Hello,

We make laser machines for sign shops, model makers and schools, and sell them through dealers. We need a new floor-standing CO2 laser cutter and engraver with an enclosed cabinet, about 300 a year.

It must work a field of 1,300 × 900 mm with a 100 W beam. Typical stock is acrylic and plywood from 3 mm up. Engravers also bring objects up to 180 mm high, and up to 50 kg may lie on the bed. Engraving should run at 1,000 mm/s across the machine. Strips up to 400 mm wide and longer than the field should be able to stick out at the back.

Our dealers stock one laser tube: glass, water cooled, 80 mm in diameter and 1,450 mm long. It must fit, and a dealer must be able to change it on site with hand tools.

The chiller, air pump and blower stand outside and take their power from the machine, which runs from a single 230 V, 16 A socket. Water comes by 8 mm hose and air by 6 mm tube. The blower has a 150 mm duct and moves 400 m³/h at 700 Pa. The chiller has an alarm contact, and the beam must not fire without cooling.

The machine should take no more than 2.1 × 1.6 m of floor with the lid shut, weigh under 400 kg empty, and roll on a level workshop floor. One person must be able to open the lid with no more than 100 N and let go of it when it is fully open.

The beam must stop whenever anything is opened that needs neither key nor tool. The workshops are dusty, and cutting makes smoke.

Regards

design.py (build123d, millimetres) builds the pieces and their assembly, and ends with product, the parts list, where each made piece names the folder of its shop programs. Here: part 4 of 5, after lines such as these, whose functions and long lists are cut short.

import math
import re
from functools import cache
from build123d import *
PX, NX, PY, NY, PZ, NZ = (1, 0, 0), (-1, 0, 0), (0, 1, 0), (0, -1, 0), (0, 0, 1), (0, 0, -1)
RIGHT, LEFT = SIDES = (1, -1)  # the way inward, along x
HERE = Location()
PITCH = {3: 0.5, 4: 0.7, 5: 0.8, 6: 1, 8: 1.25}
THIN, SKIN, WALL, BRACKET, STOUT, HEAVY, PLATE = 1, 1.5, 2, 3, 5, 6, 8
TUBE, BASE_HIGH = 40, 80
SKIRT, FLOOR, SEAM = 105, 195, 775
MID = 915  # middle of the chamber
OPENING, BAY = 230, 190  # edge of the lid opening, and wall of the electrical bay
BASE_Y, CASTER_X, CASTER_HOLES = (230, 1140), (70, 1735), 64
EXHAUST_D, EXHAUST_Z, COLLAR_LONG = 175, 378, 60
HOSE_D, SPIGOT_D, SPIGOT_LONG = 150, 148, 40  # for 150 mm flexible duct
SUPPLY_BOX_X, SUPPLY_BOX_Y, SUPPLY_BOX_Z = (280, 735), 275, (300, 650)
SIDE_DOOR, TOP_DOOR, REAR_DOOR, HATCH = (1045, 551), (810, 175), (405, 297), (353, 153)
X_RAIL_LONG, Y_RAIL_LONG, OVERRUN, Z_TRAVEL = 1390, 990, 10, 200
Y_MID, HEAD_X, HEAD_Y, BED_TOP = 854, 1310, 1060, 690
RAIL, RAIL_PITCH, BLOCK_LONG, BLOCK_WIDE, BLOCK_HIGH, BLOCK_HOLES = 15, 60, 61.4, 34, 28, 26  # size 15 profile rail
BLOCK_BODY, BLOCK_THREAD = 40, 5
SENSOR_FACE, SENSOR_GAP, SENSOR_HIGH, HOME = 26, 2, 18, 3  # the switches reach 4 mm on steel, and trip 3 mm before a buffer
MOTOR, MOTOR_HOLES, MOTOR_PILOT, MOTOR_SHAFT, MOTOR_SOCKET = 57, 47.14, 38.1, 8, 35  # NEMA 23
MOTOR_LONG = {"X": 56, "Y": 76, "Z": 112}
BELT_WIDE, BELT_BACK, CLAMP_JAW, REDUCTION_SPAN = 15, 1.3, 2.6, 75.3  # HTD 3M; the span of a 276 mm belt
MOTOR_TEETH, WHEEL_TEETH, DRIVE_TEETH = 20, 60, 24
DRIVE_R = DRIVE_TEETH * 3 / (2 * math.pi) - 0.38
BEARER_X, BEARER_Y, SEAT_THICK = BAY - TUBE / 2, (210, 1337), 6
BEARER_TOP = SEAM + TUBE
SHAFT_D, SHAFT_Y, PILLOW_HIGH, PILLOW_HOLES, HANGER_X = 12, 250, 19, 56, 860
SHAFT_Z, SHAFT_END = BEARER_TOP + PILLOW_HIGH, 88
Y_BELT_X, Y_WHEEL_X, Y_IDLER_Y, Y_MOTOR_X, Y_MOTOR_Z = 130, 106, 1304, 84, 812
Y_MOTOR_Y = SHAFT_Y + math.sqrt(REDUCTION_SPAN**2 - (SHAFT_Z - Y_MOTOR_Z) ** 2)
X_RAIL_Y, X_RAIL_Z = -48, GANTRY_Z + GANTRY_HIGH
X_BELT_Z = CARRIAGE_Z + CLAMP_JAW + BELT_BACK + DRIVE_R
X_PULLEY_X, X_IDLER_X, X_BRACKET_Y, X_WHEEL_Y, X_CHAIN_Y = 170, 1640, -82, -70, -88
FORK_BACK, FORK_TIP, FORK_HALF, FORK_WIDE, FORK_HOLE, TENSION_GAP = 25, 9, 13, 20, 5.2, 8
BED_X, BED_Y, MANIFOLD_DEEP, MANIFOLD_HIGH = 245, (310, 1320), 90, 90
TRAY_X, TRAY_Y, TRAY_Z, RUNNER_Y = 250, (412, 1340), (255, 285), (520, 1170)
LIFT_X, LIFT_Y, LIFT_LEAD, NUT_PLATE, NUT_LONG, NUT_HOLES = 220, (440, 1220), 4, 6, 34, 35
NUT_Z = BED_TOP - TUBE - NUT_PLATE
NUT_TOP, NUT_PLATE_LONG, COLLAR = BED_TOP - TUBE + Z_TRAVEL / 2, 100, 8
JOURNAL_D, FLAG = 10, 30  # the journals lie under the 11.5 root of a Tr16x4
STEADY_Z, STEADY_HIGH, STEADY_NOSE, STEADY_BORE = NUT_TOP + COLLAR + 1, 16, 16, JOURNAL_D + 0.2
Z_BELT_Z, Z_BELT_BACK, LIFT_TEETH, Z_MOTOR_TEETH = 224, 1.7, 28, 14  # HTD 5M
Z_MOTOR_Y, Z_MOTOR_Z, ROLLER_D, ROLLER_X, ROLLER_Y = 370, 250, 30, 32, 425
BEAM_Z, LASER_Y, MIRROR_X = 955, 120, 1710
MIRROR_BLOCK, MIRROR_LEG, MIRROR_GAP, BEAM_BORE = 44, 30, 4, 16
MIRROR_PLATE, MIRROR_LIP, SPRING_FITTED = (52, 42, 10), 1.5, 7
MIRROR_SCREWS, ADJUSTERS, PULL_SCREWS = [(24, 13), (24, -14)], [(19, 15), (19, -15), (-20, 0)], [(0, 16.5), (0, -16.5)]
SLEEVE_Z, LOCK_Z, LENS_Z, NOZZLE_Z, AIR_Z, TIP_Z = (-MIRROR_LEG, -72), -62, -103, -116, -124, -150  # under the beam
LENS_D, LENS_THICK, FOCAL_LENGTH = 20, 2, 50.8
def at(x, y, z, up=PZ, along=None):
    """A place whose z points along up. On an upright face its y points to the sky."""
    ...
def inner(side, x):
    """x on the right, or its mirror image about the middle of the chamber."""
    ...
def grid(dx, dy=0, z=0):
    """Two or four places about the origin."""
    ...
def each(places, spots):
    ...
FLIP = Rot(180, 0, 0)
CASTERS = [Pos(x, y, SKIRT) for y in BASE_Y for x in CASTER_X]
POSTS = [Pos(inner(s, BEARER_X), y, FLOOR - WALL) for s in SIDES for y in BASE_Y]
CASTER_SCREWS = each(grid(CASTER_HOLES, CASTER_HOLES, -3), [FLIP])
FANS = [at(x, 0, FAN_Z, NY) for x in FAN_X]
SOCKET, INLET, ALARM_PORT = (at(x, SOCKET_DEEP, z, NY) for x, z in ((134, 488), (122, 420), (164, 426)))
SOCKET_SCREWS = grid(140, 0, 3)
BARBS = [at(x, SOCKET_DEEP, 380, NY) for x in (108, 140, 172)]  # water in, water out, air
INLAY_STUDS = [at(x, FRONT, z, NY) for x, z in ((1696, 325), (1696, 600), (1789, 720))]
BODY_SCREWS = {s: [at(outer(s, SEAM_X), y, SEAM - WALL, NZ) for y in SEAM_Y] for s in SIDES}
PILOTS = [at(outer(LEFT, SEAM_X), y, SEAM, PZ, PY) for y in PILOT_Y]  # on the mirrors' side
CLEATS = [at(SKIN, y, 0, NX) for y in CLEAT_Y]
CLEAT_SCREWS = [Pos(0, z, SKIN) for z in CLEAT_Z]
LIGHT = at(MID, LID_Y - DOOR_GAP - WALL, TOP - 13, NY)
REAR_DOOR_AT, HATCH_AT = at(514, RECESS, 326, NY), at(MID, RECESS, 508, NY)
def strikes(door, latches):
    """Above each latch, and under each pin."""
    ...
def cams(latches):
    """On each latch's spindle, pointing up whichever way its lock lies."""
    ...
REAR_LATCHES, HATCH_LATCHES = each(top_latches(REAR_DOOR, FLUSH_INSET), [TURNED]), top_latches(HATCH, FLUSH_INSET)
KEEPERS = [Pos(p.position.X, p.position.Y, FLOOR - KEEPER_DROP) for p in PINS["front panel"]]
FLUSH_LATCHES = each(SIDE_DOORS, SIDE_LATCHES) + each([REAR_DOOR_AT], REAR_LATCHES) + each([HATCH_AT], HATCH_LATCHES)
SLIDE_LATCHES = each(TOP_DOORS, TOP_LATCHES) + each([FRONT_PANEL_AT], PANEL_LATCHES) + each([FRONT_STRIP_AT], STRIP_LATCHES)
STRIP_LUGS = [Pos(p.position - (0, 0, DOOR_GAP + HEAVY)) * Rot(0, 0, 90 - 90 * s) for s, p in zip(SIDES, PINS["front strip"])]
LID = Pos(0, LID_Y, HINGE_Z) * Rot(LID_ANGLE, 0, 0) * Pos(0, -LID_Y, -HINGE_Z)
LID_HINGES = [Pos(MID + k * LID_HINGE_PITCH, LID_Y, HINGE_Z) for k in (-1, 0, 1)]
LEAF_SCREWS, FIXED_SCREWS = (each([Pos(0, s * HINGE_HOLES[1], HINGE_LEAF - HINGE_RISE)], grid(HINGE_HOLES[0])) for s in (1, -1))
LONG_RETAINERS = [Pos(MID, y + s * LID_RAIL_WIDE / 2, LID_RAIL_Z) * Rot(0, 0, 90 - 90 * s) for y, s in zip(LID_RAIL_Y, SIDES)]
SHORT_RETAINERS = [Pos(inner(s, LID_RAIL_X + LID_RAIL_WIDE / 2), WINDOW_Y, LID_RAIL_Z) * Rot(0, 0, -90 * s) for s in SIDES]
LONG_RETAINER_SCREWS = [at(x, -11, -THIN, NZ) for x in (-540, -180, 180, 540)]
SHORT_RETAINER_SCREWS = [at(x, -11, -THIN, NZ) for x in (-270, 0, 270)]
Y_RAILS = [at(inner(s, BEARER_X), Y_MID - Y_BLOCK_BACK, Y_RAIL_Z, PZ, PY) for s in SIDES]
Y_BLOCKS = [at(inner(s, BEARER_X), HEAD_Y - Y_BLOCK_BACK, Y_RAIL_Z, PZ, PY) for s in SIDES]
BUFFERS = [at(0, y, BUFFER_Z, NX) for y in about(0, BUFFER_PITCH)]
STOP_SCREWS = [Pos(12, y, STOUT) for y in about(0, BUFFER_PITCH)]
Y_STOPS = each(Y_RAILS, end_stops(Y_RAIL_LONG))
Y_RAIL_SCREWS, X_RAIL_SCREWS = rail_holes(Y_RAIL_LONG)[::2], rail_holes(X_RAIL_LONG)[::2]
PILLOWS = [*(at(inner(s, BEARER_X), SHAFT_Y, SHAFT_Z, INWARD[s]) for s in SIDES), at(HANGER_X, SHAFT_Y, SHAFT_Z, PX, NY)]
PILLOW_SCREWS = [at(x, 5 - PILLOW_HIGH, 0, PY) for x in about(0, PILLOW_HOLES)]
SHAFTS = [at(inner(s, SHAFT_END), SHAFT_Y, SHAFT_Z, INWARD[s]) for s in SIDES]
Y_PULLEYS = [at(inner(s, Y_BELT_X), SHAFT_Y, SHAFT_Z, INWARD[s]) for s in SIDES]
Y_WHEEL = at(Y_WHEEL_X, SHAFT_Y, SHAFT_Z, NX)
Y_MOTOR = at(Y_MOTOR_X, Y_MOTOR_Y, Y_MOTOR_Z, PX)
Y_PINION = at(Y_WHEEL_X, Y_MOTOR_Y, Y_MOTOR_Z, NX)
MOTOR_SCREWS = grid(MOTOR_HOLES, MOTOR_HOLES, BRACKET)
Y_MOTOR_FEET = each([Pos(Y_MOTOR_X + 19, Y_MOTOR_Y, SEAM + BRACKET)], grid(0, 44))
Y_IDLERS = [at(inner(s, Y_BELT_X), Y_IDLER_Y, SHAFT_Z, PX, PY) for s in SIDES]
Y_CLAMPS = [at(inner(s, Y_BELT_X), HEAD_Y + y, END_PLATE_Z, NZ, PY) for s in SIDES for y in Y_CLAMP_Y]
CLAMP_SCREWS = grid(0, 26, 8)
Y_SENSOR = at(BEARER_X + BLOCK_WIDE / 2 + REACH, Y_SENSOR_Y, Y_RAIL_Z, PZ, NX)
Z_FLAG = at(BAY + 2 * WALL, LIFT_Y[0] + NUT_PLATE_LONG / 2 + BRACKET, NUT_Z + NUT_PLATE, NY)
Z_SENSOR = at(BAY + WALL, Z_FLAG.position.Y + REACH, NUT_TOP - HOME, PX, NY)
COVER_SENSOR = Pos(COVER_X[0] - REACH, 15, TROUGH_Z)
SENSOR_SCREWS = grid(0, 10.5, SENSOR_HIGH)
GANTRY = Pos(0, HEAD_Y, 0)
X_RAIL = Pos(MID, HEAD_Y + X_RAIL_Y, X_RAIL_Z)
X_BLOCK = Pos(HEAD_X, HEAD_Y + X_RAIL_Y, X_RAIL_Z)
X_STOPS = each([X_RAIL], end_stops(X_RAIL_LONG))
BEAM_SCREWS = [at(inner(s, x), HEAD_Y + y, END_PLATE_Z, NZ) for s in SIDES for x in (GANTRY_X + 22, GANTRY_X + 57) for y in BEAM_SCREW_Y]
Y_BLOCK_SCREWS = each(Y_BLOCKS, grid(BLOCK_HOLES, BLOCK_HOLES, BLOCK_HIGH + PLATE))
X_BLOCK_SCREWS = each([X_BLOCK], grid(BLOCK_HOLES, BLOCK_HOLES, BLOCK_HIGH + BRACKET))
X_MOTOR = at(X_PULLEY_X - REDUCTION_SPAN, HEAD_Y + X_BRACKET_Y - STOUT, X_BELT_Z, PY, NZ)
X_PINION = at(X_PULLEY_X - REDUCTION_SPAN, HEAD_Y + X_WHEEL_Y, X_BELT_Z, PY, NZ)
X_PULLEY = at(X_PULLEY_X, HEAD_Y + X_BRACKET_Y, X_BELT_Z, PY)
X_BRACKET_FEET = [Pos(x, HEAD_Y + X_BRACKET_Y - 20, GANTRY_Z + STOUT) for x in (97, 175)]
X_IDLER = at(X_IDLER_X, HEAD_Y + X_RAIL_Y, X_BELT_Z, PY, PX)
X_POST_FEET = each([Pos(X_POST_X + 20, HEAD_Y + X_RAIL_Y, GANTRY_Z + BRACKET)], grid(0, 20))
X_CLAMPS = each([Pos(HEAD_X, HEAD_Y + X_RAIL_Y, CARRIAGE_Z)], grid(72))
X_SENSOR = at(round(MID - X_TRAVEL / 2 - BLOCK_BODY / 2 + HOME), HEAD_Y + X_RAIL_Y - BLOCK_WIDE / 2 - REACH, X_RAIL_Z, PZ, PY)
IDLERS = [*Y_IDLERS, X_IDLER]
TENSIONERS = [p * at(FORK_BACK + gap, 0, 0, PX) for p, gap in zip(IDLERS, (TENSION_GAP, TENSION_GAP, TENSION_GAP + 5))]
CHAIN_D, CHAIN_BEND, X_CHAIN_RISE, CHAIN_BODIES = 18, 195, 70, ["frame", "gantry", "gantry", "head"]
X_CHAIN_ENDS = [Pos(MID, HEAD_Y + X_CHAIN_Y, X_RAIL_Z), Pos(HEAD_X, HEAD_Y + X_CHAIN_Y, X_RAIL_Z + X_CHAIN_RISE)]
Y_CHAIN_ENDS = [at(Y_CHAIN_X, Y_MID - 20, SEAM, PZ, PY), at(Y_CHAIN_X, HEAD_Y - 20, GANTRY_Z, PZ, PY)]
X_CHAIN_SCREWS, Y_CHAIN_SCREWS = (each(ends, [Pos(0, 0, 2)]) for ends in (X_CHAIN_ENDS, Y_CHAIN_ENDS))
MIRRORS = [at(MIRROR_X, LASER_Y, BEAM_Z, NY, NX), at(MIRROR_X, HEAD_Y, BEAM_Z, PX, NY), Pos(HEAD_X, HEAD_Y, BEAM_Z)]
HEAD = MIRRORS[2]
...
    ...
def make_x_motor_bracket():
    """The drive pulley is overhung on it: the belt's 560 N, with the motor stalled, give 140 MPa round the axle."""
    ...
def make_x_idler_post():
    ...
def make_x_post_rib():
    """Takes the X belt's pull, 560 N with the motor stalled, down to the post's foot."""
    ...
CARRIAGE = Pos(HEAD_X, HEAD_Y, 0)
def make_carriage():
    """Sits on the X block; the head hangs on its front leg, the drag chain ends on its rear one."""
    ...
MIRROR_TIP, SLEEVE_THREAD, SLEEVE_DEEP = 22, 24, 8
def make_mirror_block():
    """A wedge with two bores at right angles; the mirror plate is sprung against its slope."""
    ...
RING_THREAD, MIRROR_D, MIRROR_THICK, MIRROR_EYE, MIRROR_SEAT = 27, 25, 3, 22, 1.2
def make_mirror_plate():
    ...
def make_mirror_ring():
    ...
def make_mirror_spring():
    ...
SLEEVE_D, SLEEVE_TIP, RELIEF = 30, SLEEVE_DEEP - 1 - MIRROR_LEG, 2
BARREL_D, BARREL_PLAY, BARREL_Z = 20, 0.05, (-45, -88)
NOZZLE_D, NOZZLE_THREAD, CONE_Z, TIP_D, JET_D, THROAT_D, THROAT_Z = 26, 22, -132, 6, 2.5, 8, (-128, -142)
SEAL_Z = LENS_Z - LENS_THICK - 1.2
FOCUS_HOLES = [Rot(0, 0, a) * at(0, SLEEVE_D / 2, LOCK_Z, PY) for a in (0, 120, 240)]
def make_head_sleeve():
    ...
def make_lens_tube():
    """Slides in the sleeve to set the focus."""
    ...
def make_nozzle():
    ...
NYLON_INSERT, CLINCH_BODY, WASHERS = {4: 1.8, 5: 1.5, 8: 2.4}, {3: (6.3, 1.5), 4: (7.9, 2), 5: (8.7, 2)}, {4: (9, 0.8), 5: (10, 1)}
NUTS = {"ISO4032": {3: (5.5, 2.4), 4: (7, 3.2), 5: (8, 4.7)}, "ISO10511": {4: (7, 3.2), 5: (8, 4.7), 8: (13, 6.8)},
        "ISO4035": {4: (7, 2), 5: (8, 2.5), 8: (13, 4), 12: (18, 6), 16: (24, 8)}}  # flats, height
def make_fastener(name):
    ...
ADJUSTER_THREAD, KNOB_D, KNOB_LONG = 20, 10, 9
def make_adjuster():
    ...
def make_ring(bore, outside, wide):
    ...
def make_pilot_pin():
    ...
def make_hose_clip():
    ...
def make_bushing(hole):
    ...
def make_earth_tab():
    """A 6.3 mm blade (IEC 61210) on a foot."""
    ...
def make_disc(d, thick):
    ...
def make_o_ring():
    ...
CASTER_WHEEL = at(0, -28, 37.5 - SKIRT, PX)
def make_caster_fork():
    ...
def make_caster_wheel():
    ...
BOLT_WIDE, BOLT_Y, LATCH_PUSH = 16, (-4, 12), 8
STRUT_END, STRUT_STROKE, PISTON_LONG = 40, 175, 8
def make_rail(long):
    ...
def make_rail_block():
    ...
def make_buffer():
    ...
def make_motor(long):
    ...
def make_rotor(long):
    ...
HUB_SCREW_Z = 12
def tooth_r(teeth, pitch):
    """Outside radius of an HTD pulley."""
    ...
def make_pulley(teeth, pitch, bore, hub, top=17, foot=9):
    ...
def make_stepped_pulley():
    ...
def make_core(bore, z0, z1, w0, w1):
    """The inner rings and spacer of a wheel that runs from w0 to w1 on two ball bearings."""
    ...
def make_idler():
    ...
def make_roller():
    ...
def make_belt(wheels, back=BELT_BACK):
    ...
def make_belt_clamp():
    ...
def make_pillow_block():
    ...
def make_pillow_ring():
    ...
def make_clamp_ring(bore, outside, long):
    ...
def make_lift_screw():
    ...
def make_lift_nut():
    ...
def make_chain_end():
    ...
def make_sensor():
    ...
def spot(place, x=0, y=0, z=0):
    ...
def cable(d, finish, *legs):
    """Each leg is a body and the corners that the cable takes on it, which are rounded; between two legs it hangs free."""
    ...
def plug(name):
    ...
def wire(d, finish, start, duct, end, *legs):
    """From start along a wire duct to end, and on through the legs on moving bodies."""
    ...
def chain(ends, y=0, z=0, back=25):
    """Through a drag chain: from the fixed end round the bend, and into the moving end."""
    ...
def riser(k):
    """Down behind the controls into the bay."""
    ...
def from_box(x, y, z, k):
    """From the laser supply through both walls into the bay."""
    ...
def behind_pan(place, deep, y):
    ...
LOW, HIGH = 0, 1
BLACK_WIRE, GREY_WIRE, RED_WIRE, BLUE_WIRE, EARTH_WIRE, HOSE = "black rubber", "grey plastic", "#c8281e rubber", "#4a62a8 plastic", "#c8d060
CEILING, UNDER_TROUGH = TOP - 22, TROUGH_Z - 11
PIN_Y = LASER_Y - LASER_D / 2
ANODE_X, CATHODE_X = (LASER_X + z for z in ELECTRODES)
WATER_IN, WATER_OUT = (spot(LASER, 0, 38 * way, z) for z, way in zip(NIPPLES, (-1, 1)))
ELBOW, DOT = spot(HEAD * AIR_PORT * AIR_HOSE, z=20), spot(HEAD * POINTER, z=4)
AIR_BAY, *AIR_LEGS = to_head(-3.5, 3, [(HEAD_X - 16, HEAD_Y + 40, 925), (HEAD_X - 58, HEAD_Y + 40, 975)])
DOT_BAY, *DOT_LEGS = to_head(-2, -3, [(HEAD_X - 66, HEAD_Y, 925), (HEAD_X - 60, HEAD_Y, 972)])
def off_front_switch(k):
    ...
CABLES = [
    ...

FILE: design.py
    wire(3, BLACK_WIRE, plug("STRIP"), HIGH, off_front_switch(3)),
    wire(3, BLACK_WIRE, plug("FLOW"), LOW, [spot(FLOW_SWITCH, z=40), spot(FLOW_SWITCH, z=70)]),
    cable(3, BLACK_WIRE, ("frame", spot(COVER_SENSOR, -10, 0, 9), spot(COVER_SENSOR, -28, 0, 9), (21, 70, 850), (78, 79, 850), (78, 79, 720), (48, 130, 600), (48, 130, 330), spot(FLOW_SWITCH, -8, 0, 70), spot(FLOW_SWITCH, -8, 0, 40))),
    wire(3, BLACK_WIRE, plug("CHILLER"), LOW, behind_pan(ALARM_PORT, 12, 80)),
    wire(3, BLACK_WIRE, plug("FAN R"), HIGH, behind_pan(FANS[0], 25 + SKIN, 70)),
    wire(3, BLACK_WIRE, plug("FAN L"), HIGH, [spot(FANS[1], z=-25 - SKIN), spot(FANS[1], z=-60), (*LEFT_WAY, 700), (*LEFT_WAY, UNDER_TROUGH), (96, 82, UNDER_TROUGH), (96, 82, 700)]),
    wire(3, BLACK_WIRE, plug("LIGHT"), HIGH, [spot(LIGHT, -485, -18, 7), (55, *LIGHT_WAY), *riser(6)(LIGHT_WAY[1])]),
    wire(3, BLACK_WIRE, plug("POINTER"), HIGH, DOT_BAY, *DOT_LEGS, ("lens tube", (DOT[0] - 10, HEAD_Y, 885), spot(HEAD * POINTER, z=18), DOT)),
    # High voltage, led under the pass-through, and its return through the meter. The return stays in the tube's compartment until it is
    # past the pass-through: cut, it would carry the tube's full voltage
    cable(6, RED_WIRE, ("frame", spot(LASER_SUPPLY, 154, 62, 78), (*HV_WAY, 380), (*HV_WAY, 690), (218, 150, 690), (218, 150, 802), (ANODE_X, 30, 802), (ANODE_X, 30, BEAM_Z), (ANODE_X, PIN_Y - 24, BEAM_Z))),
    cable(3, BLUE_WIRE, ("frame", (CATHODE_X, PIN_Y - 12, BEAM_Z), (CATHODE_X, 44, BEAM_Z), (CATHODE_X, 44, 850), (CATHODE_X, 194, 850), (166, 194, 850), (166, 128, 850), (166, 128, 790),
                         (55, 160, 790), (55, 226, 790), (55, 226, CEILING), (55, DECK_WAY[1], CEILING), (*DECK_WAY, CEILING), (*DECK_WAY, 1075), (DECK_WAY[0], 1100, 1075))),
    wire(3, BLUE_WIRE, [(DECK_WAY[0] + 10, 1100, 1075), (DECK_WAY[0] + 10, DECK_WAY[1], 1075), (DECK_WAY[0] + 10, DECK_WAY[1], CEILING), *riser(7)(CEILING)], HIGH, from_box(-150, -30, 19, 2)),
    # Water and air. The flow switch is in the return, so it closes only on water that has been through the tube
    cable(11, HOSE, ("frame", spot(BARBS[0], z=-28), spot(BARBS[0], z=-75), (108, 105, 560), (*WATER_WAY, 680), WATER_IN)),
    cable(11, HOSE, ("frame", WATER_OUT, (RETURN_WAY[0], LASER_Y, 1031), (*RETURN_WAY, 1031), (*RETURN_WAY, 776), (1400, 30, 776), (1120, 30, UNDER_TROUGH), (260, 70, UNDER_TROUGH), (80, 95, UNDER_TROUGH),
                     (80, 95, 640), (110, 258, 520), spot(FLOW_SWITCH, 0, 88, 22), spot(FLOW_SWITCH, 0, 42, 22))),
    cable(11, HOSE, ("frame", spot(FLOW_SWITCH, 0, -42, 22), spot(FLOW_SWITCH, 0, -88, 22), spot(BARBS[1], z=-75), spot(BARBS[1], z=-28))),
    cable(6, HOSE, ("frame", *behind_pan(BARBS[2], 28, 90), (55, 600, 620), *AIR_BAY[::-1]), *AIR_LEGS, ("lens tube", (ELBOW[0] - 8, HEAD_Y + 24, 888), (ELBOW[0], HEAD_Y, 878), ELBOW)),
    # Concertina duct from the exhaust to the bed, clipped at both ends: it bends on 110 mm and draws out by the bed's 200.
    # The blower's air all passes the bed's 62 cm2 of holes: 400 m3/h at about 600 Pa
    cable(HOSE_D, "#b8b4aa plastic", ("frame", spot(SPIGOT, z=SPIGOT_LONG), spot(SPIGOT, z=160), spot(SPIGOT, -121, 0, 160)), ("bed", spot(OUTLET, z=SPIGOT_LONG + 4), spot(OUTLET, z=SPIGOT_LONG))),
    *(cable(CHAIN_D, "black plastic", *((body, *corners) for body, corners in zip(bodies, chain(ends, back=-6)))) for ends, bodies in ((Y_CHAIN_ENDS, CHAIN_BODIES), (X_CHAIN_ENDS, CHAIN_BODIES[2:]))),
]


# ---------------------------------------------------------------- parts list

BLACK, ORANGE, BLACK_ANODISED = "#232426 paint", "#e2573c paint", "#1c1d20 anodised"
SHEET, STEEL, ALU, POM = "steel DC01", "mild steel S235", "aluminium 6061-T6", "acetal (POM)"
PIECES, COPIES, BODIES, JOINS, STEPS = {}, {}, {"frame": []}, [], []


def made(material=SHEET, finish=BLACK, **more):
    return {"material": material, "finish": finish, **more}


def bought(name, finish, grams, material="plastic", **more):
    return {"bought": name, "finish": finish, "material": material, "grams": grams, **more}


def thread(male, d, z0, z1, places=(HERE,), pitch=None):
    return [{"male": male, "d": d, "pitch": pitch or PITCH[d], "from": list((p * Pos(0, 0, z0)).position), "to": list((p * Pos(0, 0, z1)).position)} for p in places]


def share(things, k, count):
    """What falls to copy k of count, where a list is shared out evenly among the copies."""
    return things[k * len(things) // count] if isinstance(things, list) else things


def z_of(place):
    return tuple(round(v, 5) for v in place.z_axis.direction)


def straight(way, travel):
    return {"from": list(way), "travel": round(travel)}


def depth_of(shape, place, way):
    """How long a piece is along the way it comes from."""
    return sum(abs(a * b) for a, b in zip(z_of(place.inverse() * at(0, 0, 0, way)), shape.bounding_box(optimal=False).size))


def via(*moves):
    return {"path": [list(move) for move in moves]}


def put(name, shape, places, spec, way=None, on="frame", aside=None, together=False, after=(), **joins):
    """Lists a piece and gives its copies. They come from way (their own z, if left out; or a dict of the order's words), move with the
    body on, are built into the group aside, go in together with the piece before or after the groups named, and are joined to others."""
    places = places if isinstance(places, list) else [places]
    PIECES[name] = spec if "bought" in spec else {"folder": name.lower().replace(" ", "_"), **spec}
    COPIES[name] = [f"{name}-{k + 1}" for k in range(len(places))]
    last = list(STEPS)
    STEPS.extend((None, None, ["@" + group], group) for group in after)
    for k, (copy, place) in enumerate(zip(COPIES[name], places)):
        BODIES.setdefault(share(on, k, len(places)), []).append(copy)
        for kind, others in joins.items():
            for other in others if isinstance(others, tuple) else (others,):
                other = share(other, k, len(places))
                mates = COPIES[other[:-2]] if other.endswith("-*") else [share(COPIES.get(other, other), k, len(places))]
                JOINS.extend([copy, mate, kind] for mate in mates)
        if together:
            last[k - len(places)][2].append(copy)
        else:
            how = share(way, k, len(places)) or z_of(place)
            STEPS.append((share(aside, k, len(places)), how if isinstance(how, dict) else straight(how, depth_of(shape, place, how) + 5), [copy], name))
    return [place * shape for place in places]


def fasten(name, standard, places, on="frame", aside=None, **more):
    return put(name, make_fastener(standard), places, {"bought": standard}, on=on, aside=aside, **more)


def behind(places, depth):
    """Where a nut sits on the far side."""
    return each(places, [Pos(0, 0, -depth) * FLIP])


def raised(places, height):
    return each(places, [Pos(0, 0, height)])


def behind_panel(screws):
    return behind([on_panel(p.position.Y, p.position.Z) for p in screws], WALL)


def hub_screws(places, r):
    # Set screws bear on flats, or on the shaft in a pillow block. They go in with thread locker, which isn't listed
    return each(places, [at(0, r + 6, HUB_SCREW_Z, PY)])


def pulley(teeth, pitch, bore, hub, grams):
    return bought(f"timing pulley HTD {pitch}M, {teeth} teeth, 15 wide, bore {bore}", "aluminium", grams, "aluminium",
                  threads=thread(False, 4, bore / 2, hub / 2, [at(0, 0, HUB_SCREW_Z, PY)]))


def stepper(axis, long, torque, amps, grams):
    """The two parts of a motor."""
    name = f"stepper motor NEMA 23 x {long}, shaft 8 x 32 with flat, flange tapped M4, {torque} N m, {amps} A"
    return {f"{axis} motor": bought(name, "black paint", 0.75 * grams, "steel", threads=thread(False, 4, -BRACKET, -BRACKET - 6, MOTOR_SCREWS)),
            f"{axis} rotor": bought(name, "steel", 0.25 * grams, "steel")}


def panel_part(name, finish, grams, d, pitch, long, material="plastic"):
    return bought(name, finish, grams, material, threads=thread(True, d, 0, -long, pitch=pitch))


MOTORS = {**stepper("X", MOTOR_LONG["X"], 1.2, 3, 700), **stepper("Y", MOTOR_LONG["Y"], 2, 3, 1050), **stepper("Z", MOTOR_LONG["Z"], 3, 4.2, 1700)}
RAIL_BLOCK = bought("linear guide block HGH15CA, preload ZA", "steel", 180, "steel", threads=thread(False, 4, 0, -BLOCK_THREAD, grid(BLOCK_HOLES, BLOCK_HOLES, BLOCK_HIGH)))
BUFFER = bought("polyurethane buffer 10 x 15 with M4 stud, 85 Shore A", "black rubber", 3, "rubber", threads=thread(True, 4, 0, -6))
SENSOR = bought("inductive proximity switch SN04-N, 24 V", "#e8b820 plastic", 30)
BUSHING = {d: bought(f"snap bushing with shutters for a {d} mm hole, clip-in", "black plastic", round(d / 15), "PA6") for d in (SMALL_WAY, WAY, BIG_WAY)}
EARTH_TAB = bought("weld-on earth tab 6.3 x 0.8", "steel", 1.5, "steel")
LIFT_BEARING = "ball bearing 6000-2RS, 10 x 26 x 8"
CLAMP = bought("belt clamp HTD 3M, 15 wide, toothed jaws", "aluminium", 8, "aluminium")
IDLER = "idler pulley HTD 3M, 24 teeth, on two ball bearings"
STEPPED, ROLLER = "stepped pulley HTD 3M, 60 and 24 teeth, on two ball bearings", "flanged belt roller 30 x 18 on two ball bearings"
PILLOW, LIFT = "pillow block KP001, bore 12", "lead screw Tr16x4 with machined ends and flanged bronze nut"
HINGE, CASTER, FAN = "butt hinge CL218, 50 x 44", "swivel caster 75 mm with brake, 150 kg", "fan 120 x 25, 24 V 4 W"
# The springs lie flat above the gantry when the lid is shut. The lid weighs 15 kg, floats at 25 degrees, and takes 90 N to lift and 60 N to pull down
STRUT = f"gas spring 8/18, stroke {STRUT_STROKE}, 200 N, damped both ways"
LASER_TUBE = "CO2 laser tube 80 x 1450, 100 W, water cooled"
FLUSH_LATCH, SLIDE_LATCH = "flush lever latch MS603-1 with key lock, clip-in", "flush spring latch MS725, clip-in"
DOOR_SWITCH = "door safety switch with plunger, positive opening, 24 V 1 A, clip-in"
HOSE_CLIP = bought("worm-drive hose clip 140 to 160", "stainless steel", 45, "steel")
GALVANISED = made("galvanised steel DX51D", "zinc steel")
WOUND = {"in_place": "wound"}
LIFT_BODIES = [f"lift screw {k}" for k in (1, 2, 3, 4)]
IDLER_BODIES = ["right idler", "left idler", "x idler"]
MIRROR_BODIES = ["frame", "gantry", "head"]
MIRROR_GROUPS = ["mirror 1", "mirror 2", "mirror 3"]
LEVER_BODIES, BOLT_BODIES = ([f"{name} {k + 1}" for k in range(len(places))] for name, places in (("lever", FLUSH_LATCHES), ("bolt", SLIDE_LATCHES)))
FAN_WAYS = [via((0, 125, 0), (-220 * s, 0, 0)) for s in SIDES]
SLIDE_WAYS = [via(p.y_axis.direction * -LATCH_PUSH, p.z_axis.direction * 40) for p in SLIDE_LATCHES]
FLUSH_GROUPS = ["right door", "right door", "left door", "left door", "rear door", "hatch"]
REAR_STRIKES = each([REAR_DOOR_AT], strikes(REAR_DOOR, cams(REAR_LATCHES))) + each([HATCH_AT], strikes(HATCH, cams(HATCH_LATCHES)))
REDUCTION = [(0, 0, tooth_r(WHEEL_TEETH, 3)), (REDUCTION_SPAN, 0, tooth_r(MOTOR_TEETH, 3))]
LIFT_R, ROLLER_R = tooth_r(LIFT_TEETH, 5), -ROLLER_D / 2 - Z_BELT_BACK
Z_WHEELS = [(LIFT_X, LIFT_Y[0], LIFT_R), (MID - ROLLER_X, ROLLER_Y, ROLLER_R), (MID, Z_MOTOR_Y, tooth_r(Z_MOTOR_TEETH, 5)), (MID + ROLLER_X, ROLLER_Y, ROLLER_R),
            (inner(LEFT, LIFT_X), LIFT_Y[0], LIFT_R), (inner(LEFT, LIFT_X), LIFT_Y[1], LIFT_R), (LIFT_X, LIFT_Y[1], LIFT_R)]
Z_PINION = Pos(MID, Z_MOTOR_Y, Z_BELT_Z)
LIFT_PULLEYS = each(LIFTS, [Pos(0, 0, Z_BELT_Z)])
ROLLER_WHEELS = each(ROLLERS, [Pos(0, 0, Z_BELT_Z - FLOOR)])
ADJUSTER_PLACES = each(MIRROR_FACES, [Pos(u, v, -MIRROR_GAP) for u, v in ADJUSTERS])
SPRING_PLACES = each(MIRROR_FACES, [Pos(u, v, PLATE_BACK) for u, v in PULL_SCREWS])
OPEN = [LID]
PILLOW_RING = bought(PILLOW, "steel", 20, "steel", threads=thread(False, 4, 6, 10.5, [at(0, 0, HUB_SCREW_Z, PY)]))
PINION = pulley(MOTOR_TEETH, 3, MOTOR_SHAFT, 18, 15)
SHORT_BELT = bought("timing belt HTD 276-3M-15", "black rubber", 12, "rubber")
BLACK_ALU = made(ALU, BLACK_ANODISED)
FORK_BODIES = ["frame", "frame", "gantry"]
BRASS_SCREW = bought("knurled thumb screw M4 x 20", "brass", 8, "brass", threads=thread(True, 4, 0, ADJUSTER_THREAD))
UPPER_SIDES = ["Right upper side", "Left upper side"]
SADDLE_GROUPS = ["saddle 1", "saddle 2"]
TUBE_CAP = bought(LASER_TUBE, "aluminium", 60, "aluminium")
DOOR_PAINT = made(finish=ORANGE)
LID_PAINT = made(finish=ORANGE)
UNDER = z_of(LID * FLIP)
LEAF = bought(HINGE, "black paint", 35, "zinc")
LID_SCREWS = each(OPEN, each(LID_HINGES, LEAF_SCREWS))
RETAINER_SCREWS = each(OPEN, each(SHORT_RETAINERS, SHORT_RETAINER_SCREWS)), each(OPEN, each(LONG_RETAINERS, LONG_RETAINER_SCREWS))
CARRIAGE_NUTS = behind(each(X_CLAMPS, CLAMP_SCREWS), 8 + BRACKET) + behind(X_CHAIN_SCREWS[1:], 2 + BRACKET) + behind(each([HEAD], HEAD_SCREWS), MIRROR_BLOCK + BRACKET)
SEAM_SCREWS, SEAM_SHEETS = BODY_SCREWS[RIGHT] + BODY_SCREWS[LEFT], ["Right box end", *["Right upper side"] * 3, "Left box end", *["Left upper side"] * 3]
RAIL_GROUPS, STAND_GROUPS, LID_SIDES = ["right rail", "left rail"], ["stand 1", "stand 2"], ["Lid right rail", "Lid side rail"]
PAST_BLOCKS = {**straight(PZ, 25), "aside": {"Y block-1": [0, -20, 0], "Y block-2": [0, -20, 0]}}
FIRST_FEET, SECOND_FEET = (each([mirror], feet) for mirror, feet in zip(MIRRORS, STAND_FEET))
HEIGHT_PLACES = each(MIRRORS[:2], HEIGHT_SCREWS)

if __name__ == "__main__":
    assembly = Compound(children=[
        # The lower body, MIG welded in a jig and powder coated as one
        # Clinch nuts and studs are pressed into their sheets, and bearings into their housings, on the bench beforehand
        *put("Base beam", make_base_beam(), [at(SKIN, y, FLOOR - WALL - BASE_HIGH / 2, PX) for y in BASE_Y], made(STEEL), PZ),  # Base beam
        *put("Base tie", make_base_tie(), [at(x, BASE_Y[0] + TUBE / 2, FLOOR - WALL - BASE_HIGH / 2, PY) for x in (BEARER_X, MID, inner(LEFT, BEARER_X))], made(STEEL), PZ, weld="Base beam-*"),  # Base tie
        *put("Caster pad", make_caster_pad(), CASTERS, made(STEEL), NZ, weld="Base beam"),  # Caster pad
        *put("Floor", make_floor(), HERE, made(), weld=("Base beam-*", "Base tie-*")),  # Floor
        *fasten("Floor nut", "CLINCH M5", behind(Z_MOTOR_FEET, BRACKET + WALL) + behind(each(ROLLERS, ROLLER_SCREWS), PLATE + WALL), press="Floor"),  # Floor nut
        *fasten("Housing nut", "CLINCH M4", behind(HOUSING_PLACES, HOUSING_Z[1] + WALL), press="Floor"),  # Housing nut
        *fasten("Flow switch nut", "CLINCH M4", behind(each([FLOW_SWITCH], FLOW_SCREWS), 3 + WALL), press="Floor"),  # Flow switch nut
        *put("Plinth", make_plinth(), HERE, made(), NZ, weld="Floor"),  # Plinth
        *put("Keeper", make_keeper(), KEEPERS, made(), NY, weld="Plinth"),  # Keeper
        *put("Cleat", make_cleat(), CLEATS, made(STEEL), weld="Floor"),  # Cleat
        *put("Post", make_post(), POSTS, made(STEEL), weld=["Base beam-1", "Base beam-2"] * 2),  # Post
        *put("Right bay wall", make_right_bay_wall(), HERE, made(), weld=("Floor", "Post-1", "Post-2")),  # Right bay wall
        *put("Left bay wall", make_left_bay_wall(), HERE, made(), weld=("Floor", "Post-3", "Post-4")),  # Left bay wall
        *fasten("Steady nut", "CLINCH M5", behind(STEADY_PLACES, LIFT_X + STEADY_NOSE - BAY), press=["Right bay wall", "Left bay wall"]),  # Steady nut
        *fasten("Plate nut", "CLINCH M5", behind(PANEL_SCREWS, 2 * WALL), press="Right bay wall"),  # Plate nut
        *put("Right shelf", make_right_shelf(), HERE, made(), weld=("Right bay wall", "Post-1", "Post-2")),  # Right shelf
        *put("Left shelf", make_left_shelf(), HERE, made(), weld=("Left bay wall", "Post-3", "Post-4")),  # Left shelf
        *put("Pilot pin", make_pilot_pin(), PILOTS, bought("clinch pilot pin 6 x 12", "zinc steel", 3, "steel"), NZ, press="Left shelf"),  # Pilot pin
        *fasten("Y bracket nut", "CLINCH M5", behind(Y_MOTOR_FEET, BRACKET + WALL), press="Right shelf"),  # Y bracket nut

        *fasten("Chain nut", "CLINCH M4", behind(Y_CHAIN_SCREWS[:1], 2 + WALL), press="Right shelf"),  # Chain nut
        *put("Bearer", make_bearer(), BEARERS, made(STEEL), PZ, weld=(["Right shelf", "Left shelf"], ["Right bay wall", "Left bay wall"])),  # Bearer
        *put("Pillow strip", make_pillow_strip(), [at(inner(s, BEARER_X), SHAFT_Y, BEARER_TOP - BRACKET, PZ, PY) for s in SIDES], made(STEEL), NY, weld="Bearer"),  # Pillow strip
        *put("Rail seat", make_rail_seat(), Y_RAILS, made(STEEL), weld="Bearer"),  # Rail seat
        *put("Y stop", make_y_stop(), Y_STOPS, made(STEEL), weld=("Bearer", "Rail seat")),  # Y stop
        *put("Idler post", make_idler_post(), IDLER_POSTS, made(STEEL), PY, weld="Bearer"),  # Idler post
        *put("Right jamb", make_right_jamb(), HERE, made(), weld=("Floor", "Right bay wall")),  # Right jamb
        *put("Left jamb", make_left_jamb(), HERE, made(), weld=("Floor", "Left bay wall")),  # Left jamb
        *put("Strip lug", make_strip_lug(), STRIP_LUGS, made(STEEL), PY, weld=["Right jamb", "Left jamb"]),  # Strip lug
        *put("Stile", make_stile(), HERE, made(), PY, weld=("Floor", "Left jamb")),  # Stile
        *put("Rear wall", make_rear_wall(), HERE, made(), NY, aside="rear wall"),  # Rear wall
        *put("Rear strike", make_strike(), REAR_STRIKES, made(folder="strike"), PY, aside="rear wall", weld="Rear wall"),  # Rear strike
        *put("Exhaust collar", make_exhaust_collar(), EXHAUST, made(), aside="rear wall", weld="Rear wall"),  # Exhaust collar
        *put("Reducer", make_reducer(), EXHAUST * Pos(0, 0, COLLAR_LONG), made(), aside="rear wall", weld="Exhaust collar"),  # Reducer
        *put("Exhaust spigot", make_outlet(), SPIGOT, made(folder="outlet"), aside="rear wall", weld="Reducer"),  # Exhaust spigot
        *put("Blower spigot", make_outlet(), BLOWER_SPIGOT, made(folder="outlet"), aside="rear wall", weld="Rear wall"),  # Blower spigot
        *put("Supply box", make_supply_box(), HERE, made(), PY, aside="rear wall", weld="Rear wall"),  # Supply box
        *fasten("Supply box nut", "CLINCH M4", behind(each([LASER_SUPPLY], LASER_SUPPLY_SCREWS), 2 + WALL), aside="rear wall", press="Supply box"),  # Supply box nut
        *put("Supply box end", make_supply_box_end(), Pos(SUPPLY_BOX_X[0] - WALL, 0), made(), PY, aside="rear wall", weld="Supply box"),  # Supply box end
        *put("Supply box grille", make_supply_box_grille(), Pos(SUPPLY_BOX_X[1], 0), made(), PY, aside="rear wall", weld="Supply box"),  # Supply box grille
        *put("Box earth tab", make_earth_tab(), BOX_TAB, EARTH_TAB, via((150, 0, 0), (0, -200, 0)), aside="rear wall", weld="Supply box end-1"),  # Box earth tab
        *put("Rear sill", make_rear_sill(), HERE, made(), NY, aside="rear wall", weld=("Rear wall", "Floor")),  # Rear sill
        *put("Lintel", make_lintel(), HERE, made(), NY, aside="rear wall", weld="Rear wall"),  # Lintel
        *put("Right pier", make_right_pier(), HERE, made(), NY, aside="rear wall", weld=("Rear sill", "Lintel", "Rear wall")),  # Right pier
        *put("Left pier", make_left_pier(), HERE, made(), NY, aside="rear wall", weld=("Rear sill", "Lintel", "Rear wall")),  # Left pier
        *put("Socket pan", make_socket_pan(), HERE, made(), PY, aside="rear wall", weld="Right pier"),  # Socket pan
        *fasten("Socket nut", "CLINCH M3", behind(each([SOCKET], SOCKET_SCREWS), 3 + SKIN), aside="rear wall", press="Socket pan"),  # Socket nut
        *put("Right rear post", make_right_rear_post(), HERE, made(), NX, weld=("Floor", "Right pier", "Rear sill", "Right shelf"), after=["rear wall"]),  # Right rear post
        *put("Left rear post", make_left_rear_post(), HERE, made(), PX, weld=("Floor", "Left pier", "Left shelf")),  # Left rear post
        *put("Right front post", make_right_front_post(), HERE, made(), NX, weld=("Floor", "Right shelf", "Right bay wall")),  # Right front post
        *put("Left front post", make_left_front_post(), HERE, made(), PX, weld=("Floor", "Left shelf", "Stile")),  # Left front post
        *fasten("Inlay stud", "STUD M4x10", INLAY_STUDS, way=PY, press="Left front post"),  # Inlay stud
        *put("Right sill", make_right_sill(), HERE, made(), NX, weld=("Floor", "Right rear post", "Right front post")),  # Right sill
        *put("Left sill", make_left_sill(), HERE, made(), PX, weld=("Floor", "Left rear post", "Left front post")),  # Left sill
        *put("Tray runner", make_tray_runner(), [Pos(inner(s, TRAY_X), sum(RUNNER_Y) / 2) * Rot(0, 0, 90 - 90 * s) for s in SIDES], made(), weld="Floor"),  # Tray runner
        *put("Tray stop", make_tray_stop(), HERE, made(), weld="Floor"),  # Tray stop
        *put("Cleat screw", make_fastener("ISO7380 M5x6"), each(CLEATS, CLEAT_SCREWS), {"bought": "ISO7380 M5x6", "finish": "blackened steel"}),  # Cleat screw
        *put("Caster", make_caster_fork(), CASTERS, bought(CASTER, "zinc steel", 450, "steel"), NZ),  # Caster
        *put("Caster wheel", make_caster_wheel(), each(CASTERS, [CASTER_WHEEL]), bought(CASTER, "#e4e0d2 plastic", 120, "PA6"), together=True),  # Caster wheel
        *fasten("Caster screw", "ISO4762 M6x10", each(CASTERS, CASTER_SCREWS)),  # Caster screw
        *put("Inlay", make_inlay(), HERE, made(finish=ORANGE), via((0, -9, 0), (0, 0, 500))),  # Inlay
        *fasten("Inlay nut", "ISO4032 M4", each(INLAY_STUDS, [Pos(0, 0, 2 * SKIN)])),  # Inlay nut
        *put("Shelf bushing", make_bushing(WAY), SHELF_BUSHINGS, BUSHING[WAY], clamp=["Right shelf"] * 5 + ["Left shelf"]),  # Shelf bushing
        *put("Box bushing", make_bushing(WAY), BOX_BUSHINGS, BUSHING[WAY], clamp=["Supply box", "Supply box end-1"]),  # Box bushing
        *put("Bay bushing", make_bushing(BIG_WAY), BAY_WALL_WAY * FLIP, BUSHING[BIG_WAY], via((-79, -18, 0), (0, 60, 0), (-200, 0, 0)), clamp="Right bay wall"),  # Bay bushing
        *put("Switch bushing", make_bushing(SMALL_WAY), SWITCH_BUSHINGS, BUSHING[SMALL_WAY], [via((-60, 0, 0), step, (-200, 0, 0)) for step in ((0, 0, -60), (0, -200, 0))], clamp="Right bay wall"),  # Switch bushing

        # Z axis
        *put("Screw housing", make_screw_housing(), each(LIFTS, [Pos(0, 0, FLOOR)]), made(ALU, "aluminium")),  # Screw housing
        *fasten("Housing screw", "ISO4762 M4x10", HOUSING_PLACES),  # Housing screw
        *put("Lift bearing outer ring", make_ring(15.2, HOUSING_D[2], 8), each(LIFTS, [Pos(0, 0, FLOOR + 4)]), bought(LIFT_BEARING, "steel", 13, "hardened steel"), press="Screw housing"),  # Lift bearing outer ring
        *put("Lift bearing inner ring", make_ring(JOURNAL_D, 14.6, 8), each(LIFTS, [Pos(0, 0, FLOOR + 4)]), bought(LIFT_BEARING, "steel", 6, "hardened steel"), on=LIFT_BODIES, together=True),  # Lift bearing inner ring
        *put("Z motor bracket", make_z_motor_bracket(), HERE, made(STEEL), aside="z motor"),  # Z motor bracket
        *put("Z motor", make_motor(MOTOR_LONG["Z"]), Z_MOTOR, MOTORS["Z motor"], PZ, aside="z motor"),  # Z motor
        *put("Z rotor", make_rotor(MOTOR_LONG["Z"]), Z_MOTOR, MOTORS["Z rotor"], on="z rotor", together=True),  # Z rotor
        *fasten("Z motor screw", "ISO4762 M4x8", each([Z_MOTOR], MOTOR_SCREWS), aside="z motor"),  # Z motor screw
        *put("Z pinion", make_pulley(Z_MOTOR_TEETH, 5, MOTOR_SHAFT, 18), Z_PINION, pulley(Z_MOTOR_TEETH, 5, MOTOR_SHAFT, 18, 18), NZ, "z rotor", "z motor"),  # Z pinion
        *fasten("Z pinion screw", "ISO4026 M4x6", hub_screws([Z_PINION], 3.5), "z rotor", "z motor"),  # Z pinion screw
        *fasten("Z bracket screw", "ISO4762 M5x8", Z_MOTOR_FEET, after=["z motor"]),  # Z bracket screw
        *put("Roller base", make_roller_base(), ROLLERS, made(STEEL, "zinc steel")),  # Roller base
        *fasten("Roller base screw", "ISO4762 M5x14", each(ROLLERS, ROLLER_SCREWS)),  # Roller base screw
        *fasten("Roller nut", "ISO4035 M8", each(ROLLERS, [Pos(0, 0, PLATE)])),  # Roller nut
        *put("Roller core", make_core(8.1, FLOOR + PLATE + NUTS["ISO4035"][8][1] - Z_BELT_Z, 12, -9, 9), ROLLER_WHEELS, bought(ROLLER, "steel", 30, "steel")),  # Roller core
        *put("Roller", make_roller(), ROLLER_WHEELS, bought(ROLLER, "aluminium", 35, "aluminium"), on=["right roller", "left roller"], together=True),  # Roller
        *fasten("Roller axle", "ISO4762 M8x40", each(ROLLER_WHEELS, [Pos(0, 0, 12)])),  # Roller axle
        *put("Bed side", make_bed_side(), [at(inner(s, BED_X + TUBE / 2), BED_Y[0], BED_TOP - TUBE / 2, PY) for s in SIDES], made(STEEL), PZ, "bed", "bed"),  # Bed side
        *put("Bed front", make_bed_front(), at(BED_INSIDE[0], BED_Y[1] - TUBE / 2, BED_TOP - TUBE / 2, PX), made(STEEL), PZ, "bed", "bed", weld="Bed side-*"),  # Bed front
        *put("Manifold", make_manifold(), HERE, made(), PZ, "bed", "bed", weld="Bed side-*"),  # Manifold
        *put("Manifold back", make_manifold_back(), HERE, made(), NY, "bed", "bed", weld="Manifold"),  # Manifold back
        *put("Hood", make_hood(), HERE, made(), NY, "bed", "bed", weld="Manifold back"),  # Hood
        *put("Hood floor", make_hood_floor(), OUTLET, made(), None, "bed", "bed", weld="Hood"),  # Hood floor
        *put("Outlet", make_outlet(), OUTLET, made(), None, "bed", "bed", weld="Hood floor"),  # Outlet
        *put("Duct", make_duct(), DUCTS, made(), PZ, "bed", "bed", weld=("Manifold", "Bed front")),  # Duct
        *put("Duct floor", make_duct_floor(), DUCTS, made(), NZ, "bed", "bed", weld="Duct"),  # Duct floor
        *put("Nut plate", make_nut_plate(), each(LIFTS, [Pos(0, 0, NUT_Z)]), made(STEEL), NZ, "bed", "bed", weld="Bed side"),  # Nut plate
        *put("Z flag", make_z_flag(), Z_FLAG, made(STEEL), PY, "bed", "bed", weld="Nut plate-1"),  # Z flag
        *put("Lift screw", make_lift_screw(), LIFTS, bought(LIFT, "steel", 720, "steel"), NZ, LIFT_BODIES, "bed", press="Lift bearing inner ring"),  # Lift screw
        *put("Lift nut", make_lift_nut(), each(LIFTS, [Pos(0, 0, NUT_Z)]), bought(LIFT, "bronze", 150, "bronze"), on="bed", together=True),  # Lift nut
        *fasten("Lift nut screw", "ISO4762 M5x14", each(LIFTS, each([Pos(0, 0, NUT_Z)], NUT_SCREWS)), "bed", "bed"),  # Lift nut screw
        *put("Stop collar", make_clamp_ring(16, 34, COLLAR), STOP_COLLARS, bought("thin clamp collar 16 x 34 x 8", "blackened steel", 40, "steel"), [NZ, PZ] * 4, LIFT_BODIES, "bed", clamp="Lift screw"),  # Stop collar
        *put("Lift pulley", make_pulley(LIFT_TEETH, 5, JOURNAL_D, 22, 21, 17), LIFT_PULLEYS, pulley(LIFT_TEETH, 5, JOURNAL_D, 22, 75), NZ, LIFT_BODIES, "bed"),  # Lift pulley
        *fasten("Lift pulley screw", "ISO4026 M4x6", hub_screws(LIFT_PULLEYS, JOURNAL_D / 2 - 0.5), LIFT_BODIES, "bed"),  # Lift pulley screw
        *put("Z belt", make_belt(Z_WHEELS, Z_BELT_BACK), Pos(0, 0, Z_BELT_Z), bought("timing belt HTD 5M, 15 wide, endless", "#d8c890 rubber", 250, "rubber"), WOUND, after=["bed"]),  # Z belt
        # Shims behind the steadies and under the Y rails take up what welding leaves; they are left off
        *put("Steady", make_steady(), each(LIFTS, [Pos(0, 0, STEADY_Z)]), made(POM, "black plastic")),  # Steady
        *fasten("Steady washer", "ISO7089 M5", STEADY_PLACES),  # Steady washer
        *fasten("Steady screw", "ISO4762 M5x50", raised(STEADY_PLACES, WASHERS[5][1])),  # Steady screw
        *put("Z switch", make_sensor(), Z_SENSOR, SENSOR),  # Z switch
        *fasten("Z switch screw", "ISO4762 M3x25", each([Z_SENSOR], SENSOR_SCREWS)),  # Z switch screw
        *fasten("Z switch nut", "ISO4032 M3", behind(each([Z_SENSOR], SENSOR_SCREWS), SENSOR_HIGH + WALL), way=via((-60, 0, 0), (0, 0, -40), (-200, 0, 0))),  # Z switch nut
        *put("Hose clip", make_hose_clip(), [SPIGOT, OUTLET], HOSE_CLIP, on=["frame", "bed"], clamp=["Exhaust spigot", "Outlet"]),  # Hose clip
        *put("Scrap tray", make_scrap_tray(), HERE, GALVANISED, straight(PY, 1000), rests=("Tray runner-*", "Tray stop")),  # Scrap tray

        # Y axis
        *put("Y rail", make_rail(Y_RAIL_LONG), Y_RAILS, bought(f"linear guide rail HGR15 x {Y_RAIL_LONG}", "steel", 1420, "hardened steel"), aside=RAIL_GROUPS),  # Y rail
        *put("Y block", make_rail_block(), Y_BLOCKS, RAIL_BLOCK, straight(PY, 330), "gantry", RAIL_GROUPS),  # Y block
        *fasten("Y rail screw", "ISO4762 M4x14", each(Y_RAILS, Y_RAIL_SCREWS), way=PAST_BLOCKS, after=RAIL_GROUPS),  # Y rail screw
        *put("Y buffer", make_buffer(), each(Y_STOPS, BUFFERS), BUFFER, [via(step, (0, 0, 40)) for step in ((0, 8, 0), (0, -8, 0)) * 2]),  # Y buffer
        *put("Pillow block", make_pillow_block(), PILLOWS[:2], bought(PILLOW, "zinc", 60, "zinc"), PZ),  # Pillow block
        *put("Pillow ring", make_pillow_ring(), PILLOWS[:2], PILLOW_RING, on="y shaft", together=True),  # Pillow ring
        *fasten("Pillow screw", "ISO4762 M6x16", each(PILLOWS[:2], PILLOW_SCREWS)),  # Pillow screw
        *put("Cross shaft", make_cross_shaft(), SHAFTS, made("steel C45", "steel"), NX, "y shaft", [None, "left shaft"]),  # Cross shaft
        *put("Middle block", make_pillow_block(), PILLOWS[2], bought(PILLOW, "zinc", 60, "zinc"), straight(PX, 100)),  # Middle block
        *put("Middle ring", make_pillow_ring(), PILLOWS[2], PILLOW_RING, on="y shaft", together=True),  # Middle ring
        *put("Coupling", make_clamp_ring(SHAFT_D, 30, 40), at(MID - 20, SHAFT_Y, SHAFT_Z, PX), bought("rigid clamp coupling 12 x 30 x 40", "aluminium", 65, "aluminium"), PX, "y shaft", clamp="Cross shaft-*"),  # Coupling
        *fasten("Pillow ring screw", "ISO4026 M4x6", hub_screws(PILLOWS, SHAFT_D / 2), "y shaft", after=["left shaft"]),  # Pillow ring screw
        *put("Y pulley", make_pulley(DRIVE_TEETH, 3, SHAFT_D, 21), Y_PULLEYS, pulley(DRIVE_TEETH, 3, SHAFT_D, 21, 18), [NX, PX], "y shaft"),  # Y pulley
        *put("Y wheel", make_pulley(WHEEL_TEETH, 3, SHAFT_D, 22), Y_WHEEL, pulley(WHEEL_TEETH, 3, SHAFT_D, 22, 120), NX, "y shaft"),  # Y wheel
        *fasten("Y pulley screw", "ISO4026 M4x6", hub_screws([*Y_PULLEYS, Y_WHEEL], 5.5), "y shaft"),  # Y pulley screw
        *put("Y motor bracket", make_y_motor_bracket(), HERE, made(STEEL), aside="y motor"),  # Y motor bracket
        *put("Y motor", make_motor(MOTOR_LONG["Y"]), Y_MOTOR, MOTORS["Y motor"], NX, aside="y motor"),  # Y motor
        *put("Y rotor", make_rotor(MOTOR_LONG["Y"]), Y_MOTOR, MOTORS["Y rotor"], on="y rotor", together=True),  # Y rotor
        *fasten("Y motor screw", "ISO4762 M4x8", each([Y_MOTOR], MOTOR_SCREWS), aside="y motor"),  # Y motor screw
        *put("Y pinion", make_pulley(MOTOR_TEETH, 3, MOTOR_SHAFT, 18), Y_PINION, PINION, PX, "y rotor", "y motor"),  # Y pinion
        *fasten("Y pinion screw", "ISO4026 M4x6", hub_screws([Y_PINION], 3.5), "y rotor", "y motor"),  # Y pinion screw
        *fasten("Y bracket screw", "ISO4017 M5x10", Y_MOTOR_FEET, after=["y motor"]),  # Y bracket screw
        *put("Y reduction belt", make_belt(REDUCTION), at(Y_WHEEL_X, SHAFT_Y, SHAFT_Z, PX, (0, Y_MOTOR_Y - SHAFT_Y, Y_MOTOR_Z - SHAFT_Z)), SHORT_BELT, WOUND),  # Y reduction belt
        *put("Y switch", make_sensor(), Y_SENSOR, SENSOR),  # Y switch
        *fasten("Y switch screw", "ISO4762 M3x25", each([Y_SENSOR], SENSOR_SCREWS)),  # Y switch screw
        *fasten("Y switch nut", "ISO4032 M3", behind(each([Y_SENSOR], SENSOR_SCREWS), SENSOR_HIGH + WALL)),  # Y switch nut

        # The gantry, built on the bench
        *put("Gantry beam", make_gantry_beam(), GANTRY, made("aluminium 6063-T6", BLACK_ANODISED), PZ, "gantry", "gantry"),  # Gantry beam
        *put("Right end plate", make_right_end_plate(), GANTRY, BLACK_ALU, NZ, "gantry", "gantry"),  # Right end plate
        *put("Left end plate", make_left_end_plate(), GANTRY, BLACK_ALU, NZ, "gantry", "gantry"),  # Left end plate
        *fasten("Beam screw", "ISO4762 M5x16", BEAM_SCREWS, "gantry", "gantry"),  # Beam screw
        *put("Y belt clamp", make_belt_clamp(), Y_CLAMPS, CLAMP, None, "gantry", "gantry"),  # Y belt clamp
        *fasten("Y clamp screw", "ISO4762 M4x14", each(Y_CLAMPS, CLAMP_SCREWS), "gantry", "gantry"),  # Y clamp screw
        *put("X rail", make_rail(X_RAIL_LONG), X_RAIL, bought(f"linear guide rail HGR15 x {X_RAIL_LONG}", "steel", 2000, "hardened steel"), PZ, "gantry", "gantry"),  # X rail
        *fasten("X rail screw", "ISO4762 M4x16", each([X_RAIL], X_RAIL_SCREWS), "gantry", "gantry"),  # X rail screw
        *put("X block", make_rail_block(), X_BLOCK, RAIL_BLOCK, PX, "head", "gantry"),  # X block
        *put("X stop", make_x_stop(), X_STOPS, made(STEEL), PZ, "gantry", "gantry"),  # X stop
        *fasten("X stop screw", "ISO4762 M5x12", each(X_STOPS, STOP_SCREWS), "gantry", "gantry"),  # X stop screw
        *put("X buffer", make_buffer(), each(X_STOPS, BUFFERS), BUFFER, [via((8 * s, 0, 0), (0, 0, 40)) for s in SIDES], "gantry", "gantry"),  # X buffer
        *put("X switch", make_sensor(), X_SENSOR, SENSOR, PZ, "gantry", "gantry"),  # X switch
        *fasten("X switch screw", "ISO4762 M3x25", each([X_SENSOR], SENSOR_SCREWS), "gantry", "gantry"),  # X switch screw
        *put("Beam bushing", make_bushing(SMALL_WAY), GANTRY * Pos(*BEAM_WAY, X_RAIL_Z), BUSHING[SMALL_WAY], PZ, "gantry", "gantry", clamp="Gantry beam"),  # Beam bushing
        *fasten("Y block screw", "ISO4762 M4x12", Y_BLOCK_SCREWS, "gantry", after=["gantry"]),  # Y block screw
        *put("X motor bracket", make_x_motor_bracket(), GANTRY, made(STEEL), PZ, "gantry"),  # X motor bracket
        *fasten("X bracket screw", "ISO4762 M5x12", X_BRACKET_FEET, "gantry"),  # X bracket screw
        *put("Bracket bushing", make_bushing(SMALL_WAY), BRACKET_WAY, BUSHING[SMALL_WAY], on="gantry", clamp="X motor bracket"),  # Bracket bushing
        *put("X idler post", make_x_idler_post(), GANTRY, made(STEEL), PZ, "gantry", "x post"),  # X idler post
        *put("X post rib", make_x_post_rib(), GANTRY, made(STEEL), PX, "gantry", "x post", weld="X idler post"),  # X post rib
        *fasten("X post screw", "ISO4762 M5x10", X_POST_FEET, "gantry", after=["x post"]),  # X post screw
        *put("X motor", make_motor(MOTOR_LONG["X"]), X_MOTOR, MOTORS["X motor"], NY, "gantry"),  # X motor
        *put("X rotor", make_rotor(MOTOR_LONG["X"]), X_MOTOR, MOTORS["X rotor"], on="x rotor", together=True),  # X rotor
        *fasten("X motor screw", "ISO4762 M4x10", motor_screws(X_MOTOR, STOUT), "gantry"),  # X motor screw
        *put("X pinion", make_pulley(MOTOR_TEETH, 3, MOTOR_SHAFT, 18), X_PINION, PINION, PY, "x rotor"),  # X pinion
        *fasten("X pinion screw", "ISO4026 M4x6", hub_screws([X_PINION], 3.5), "x rotor"),  # X pinion screw
        *put("X pulley core", make_core(8.1, 0, 46, 3, 43), X_PULLEY, bought(STEPPED, "steel", 40, "steel"), PY, "gantry"),  # X pulley core
        *put("X pulley", make_stepped_pulley(), X_PULLEY, bought(STEPPED, "aluminium", 130, "aluminium"), on="x pulley", together=True),  # X pulley
        *fasten("X pulley axle", "ISO4762 M8x65", X_PULLEY * Pos(0, 0, 46), "gantry"),  # X pulley axle
        *fasten("X pulley nut", "ISO10511 M8", behind([X_PULLEY], STOUT), "gantry"),  # X pulley nut
        *put("X reduction belt", make_belt(REDUCTION), at(X_PULLEY_X, HEAD_Y + X_WHEEL_Y, X_BELT_Z, PY), SHORT_BELT, WOUND, "gantry"),  # X reduction belt
        *put("Fork", make_fork(), IDLERS, made(STEEL), PZ, FORK_BODIES, IDLER_BODIES),  # Fork
        *put("Idler core", make_core(5.1, -10, 10, -9, 9), IDLERS, bought(IDLER, "steel", 12, "steel"), PZ, FORK_BODIES, IDLER_BODIES),  # Idler core
        *put("Idler", make_idler(), IDLERS, bought(IDLER, "aluminium", 14, "aluminium"), on=IDLER_BODIES, together=True),  # Idler
        *fasten("Idler axle", "ISO4762 M5x35", each(IDLERS, [Pos(0, 0, FORK_HALF)]), FORK_BODIES, IDLER_BODIES),  # Idler axle
        *fasten("Idler nut", "ISO10511 M5", behind(IDLERS, FORK_HALF), FORK_BODIES, IDLER_BODIES),  # Idler nut
        *fasten("Tension nut", "ISO4035 M5", behind(TENSIONERS, 0), FORK_BODIES, way=PZ, after=IDLER_BODIES),  # Tension nut
        *fasten("Fork nut", "ISO4035 M5", each(IDLERS, [at(FORK_BACK, 0, 0, PX)]), FORK_BODIES, way=PZ),  # Fork nut
        # Hexagon heads: a spanner reaches them from the side on the finished machine
        *fasten("Tension screw", "ISO4017 M5x20", raised(TENSIONERS[:2], HEAVY) + raised(TENSIONERS[2:], BRACKET), FORK_BODIES),  # Tension screw
        *put("Carriage", make_carriage(), CARRIAGE, made(STEEL), PZ, "head", "carriage"),  # Carriage
        *fasten("Carriage nut", "CLINCH M4", CARRIAGE_NUTS, "head", "carriage", press="Carriage"),  # Carriage nut

        *fasten("X block washer", "ISO7089 M4", X_BLOCK_SCREWS, "head", after=["carriage"]),  # X block washer
        *fasten("X block screw", "ISO4762 M4x8", raised(X_BLOCK_SCREWS, WASHERS[4][1]), "head"),  # X block screw
        *put("X belt clamp", make_belt_clamp(), X_CLAMPS, CLAMP, PZ, "head"),  # X belt clamp
        *fasten("X clamp screw", "ISO4762 M4x14", each(X_CLAMPS, CLAMP_SCREWS), "head"),  # X clamp screw
        *put("Y belt", make_belt([(0, 0, DRIVE_R), (SHAFT_Y - Y_IDLER_Y, 0, DRIVE_R)]), Y_IDLERS, bought("timing belt HTD 3M, 15 wide, steel cord, 2180 long", "black rubber", 80, "rubber"), WOUND),  # Y belt
        *put("X belt", make_belt([(0, 0, DRIVE_R), (X_PULLEY_X - X_IDLER_X, 0, DRIVE_R)]), X_IDLER, bought("timing belt HTD 3M, 15 wide, steel cord, 3012 long", "black rubber", 110, "rubber"), WOUND, "gantry"),  # X belt
        *put("Chain end", make_chain_end(), Y_CHAIN_ENDS + X_CHAIN_ENDS, bought("end bracket of drag chain 18 x 18", "black plastic", 8, "PA6"), PZ, CHAIN_BODIES),  # Chain end
        *fasten("Chain end screw", "ISO7380 M4x8", Y_CHAIN_SCREWS + X_CHAIN_SCREWS, CHAIN_BODIES),  # Chain end screw

        # Mirror mounts and head
        *put("Mirror block", make_mirror_block(), MIRRORS, made(ALU, BLACK_ANODISED, threads=thread(False, SLEEVE_THREAD, -MIRROR_LEG, SLEEVE_DEEP - MIRROR_LEG, pitch=1)), PZ, MIRROR_BODIES, MIRROR_GROUPS),  # Mirror block
        *put("Mirror plate", make_mirror_plate(), MIRROR_FACES, made(ALU, BLACK_ANODISED, threads=thread(False, RING_THREAD, PLATE_BACK, MIRROR_THICK, pitch=1) + thread(False, 4, PLATE_BACK, -MIRROR_LIP, [Pos(*a) for a in ADJUSTERS])), None, MIRROR_BODIES, MIRROR_GROUPS),  # Mirror plate
        *put("Mirror", make_disc(MIRROR_D, MIRROR_THICK), MIRROR_FACES, bought("laser mirror 25 x 3, gold on silicon", "gold", 4, "glass"), None, MIRROR_BODIES, MIRROR_GROUPS),  # Mirror
        *put("Mirror ring", make_mirror_ring(), each(MIRROR_FACES, [Pos(0, 0, MIRROR_THICK)]), made("brass C360", "brass", threads=thread(True, RING_THREAD, 0.5, 6, pitch=1)), None, MIRROR_BODIES, MIRROR_GROUPS),  # Mirror ring
        *fasten("Lock nut", "ISO4035 M4", each(ADJUSTER_PLACES, [Pos(0, 0, MIRROR_GAP + PLATE_BACK)]), MIRROR_BODIES, MIRROR_GROUPS),  # Lock nut
        *put("Adjuster", make_adjuster(), ADJUSTER_PLACES, BRASS_SCREW, None, MIRROR_BODIES, MIRROR_GROUPS),  # Adjuster
        *put("Mirror spring", make_mirror_spring(), SPRING_PLACES, made("spring steel", "steel"), None, MIRROR_BODIES, MIRROR_GROUPS),  # Mirror spring
        *fasten("Pull screw", "ISO4762 M3x25", each(SPRING_PLACES, [Pos(0, 0, SPRING_FITTED)]), MIRROR_BODIES, MIRROR_GROUPS),  # Pull screw
        *put("Head sleeve", make_head_sleeve(), HEAD, made(ALU, BLACK_ANODISED, threads=thread(True, SLEEVE_THREAD, SLEEVE_TIP, -MIRROR_LEG, pitch=1) + thread(False, 4, 0, -5, FOCUS_HOLES)), NZ, "head", "mirror 3"),  # Head sleeve
        *put("Lens tube", make_lens_tube(), HEAD, made(ALU, BLACK_ANODISED, threads=thread(False, NOZZLE_THREAD, NOZZLE_Z, SEAL_Z - RELIEF, pitch=1)), NZ, "lens tube", "mirror 3"),  # Lens tube
        *put("Focus screw", make_adjuster(), HEAD * at(0, (BARREL_D - BARREL_PLAY) / 2, LOCK_Z, PY), BRASS_SCREW, None, "head", "mirror 3"),  # Focus screw
        *put("Lens", make_disc(LENS_D, LENS_THICK), HEAD * Pos(0, 0, LENS_Z - LENS_THICK), bought("ZnSe lens 20 x 2, focus 50.8", "#e8a020 plastic", 3, "glass"), NZ, "lens tube", "mirror 3"),  # Lens
        *put("Lens seal", make_o_ring(), HEAD * Pos(0, 0, SEAL_Z + 0.6), {"bought": "ORING 17x1.5"}, NZ, "lens tube", "mirror 3"),  # Lens seal
        *put("Nozzle", make_nozzle(), HEAD, made(ALU, BLACK_ANODISED, threads=thread(True, NOZZLE_THREAD, SEAL_Z, NOZZLE_Z + 2, pitch=1)), NZ, "lens tube", "mirror 3"),  # Nozzle
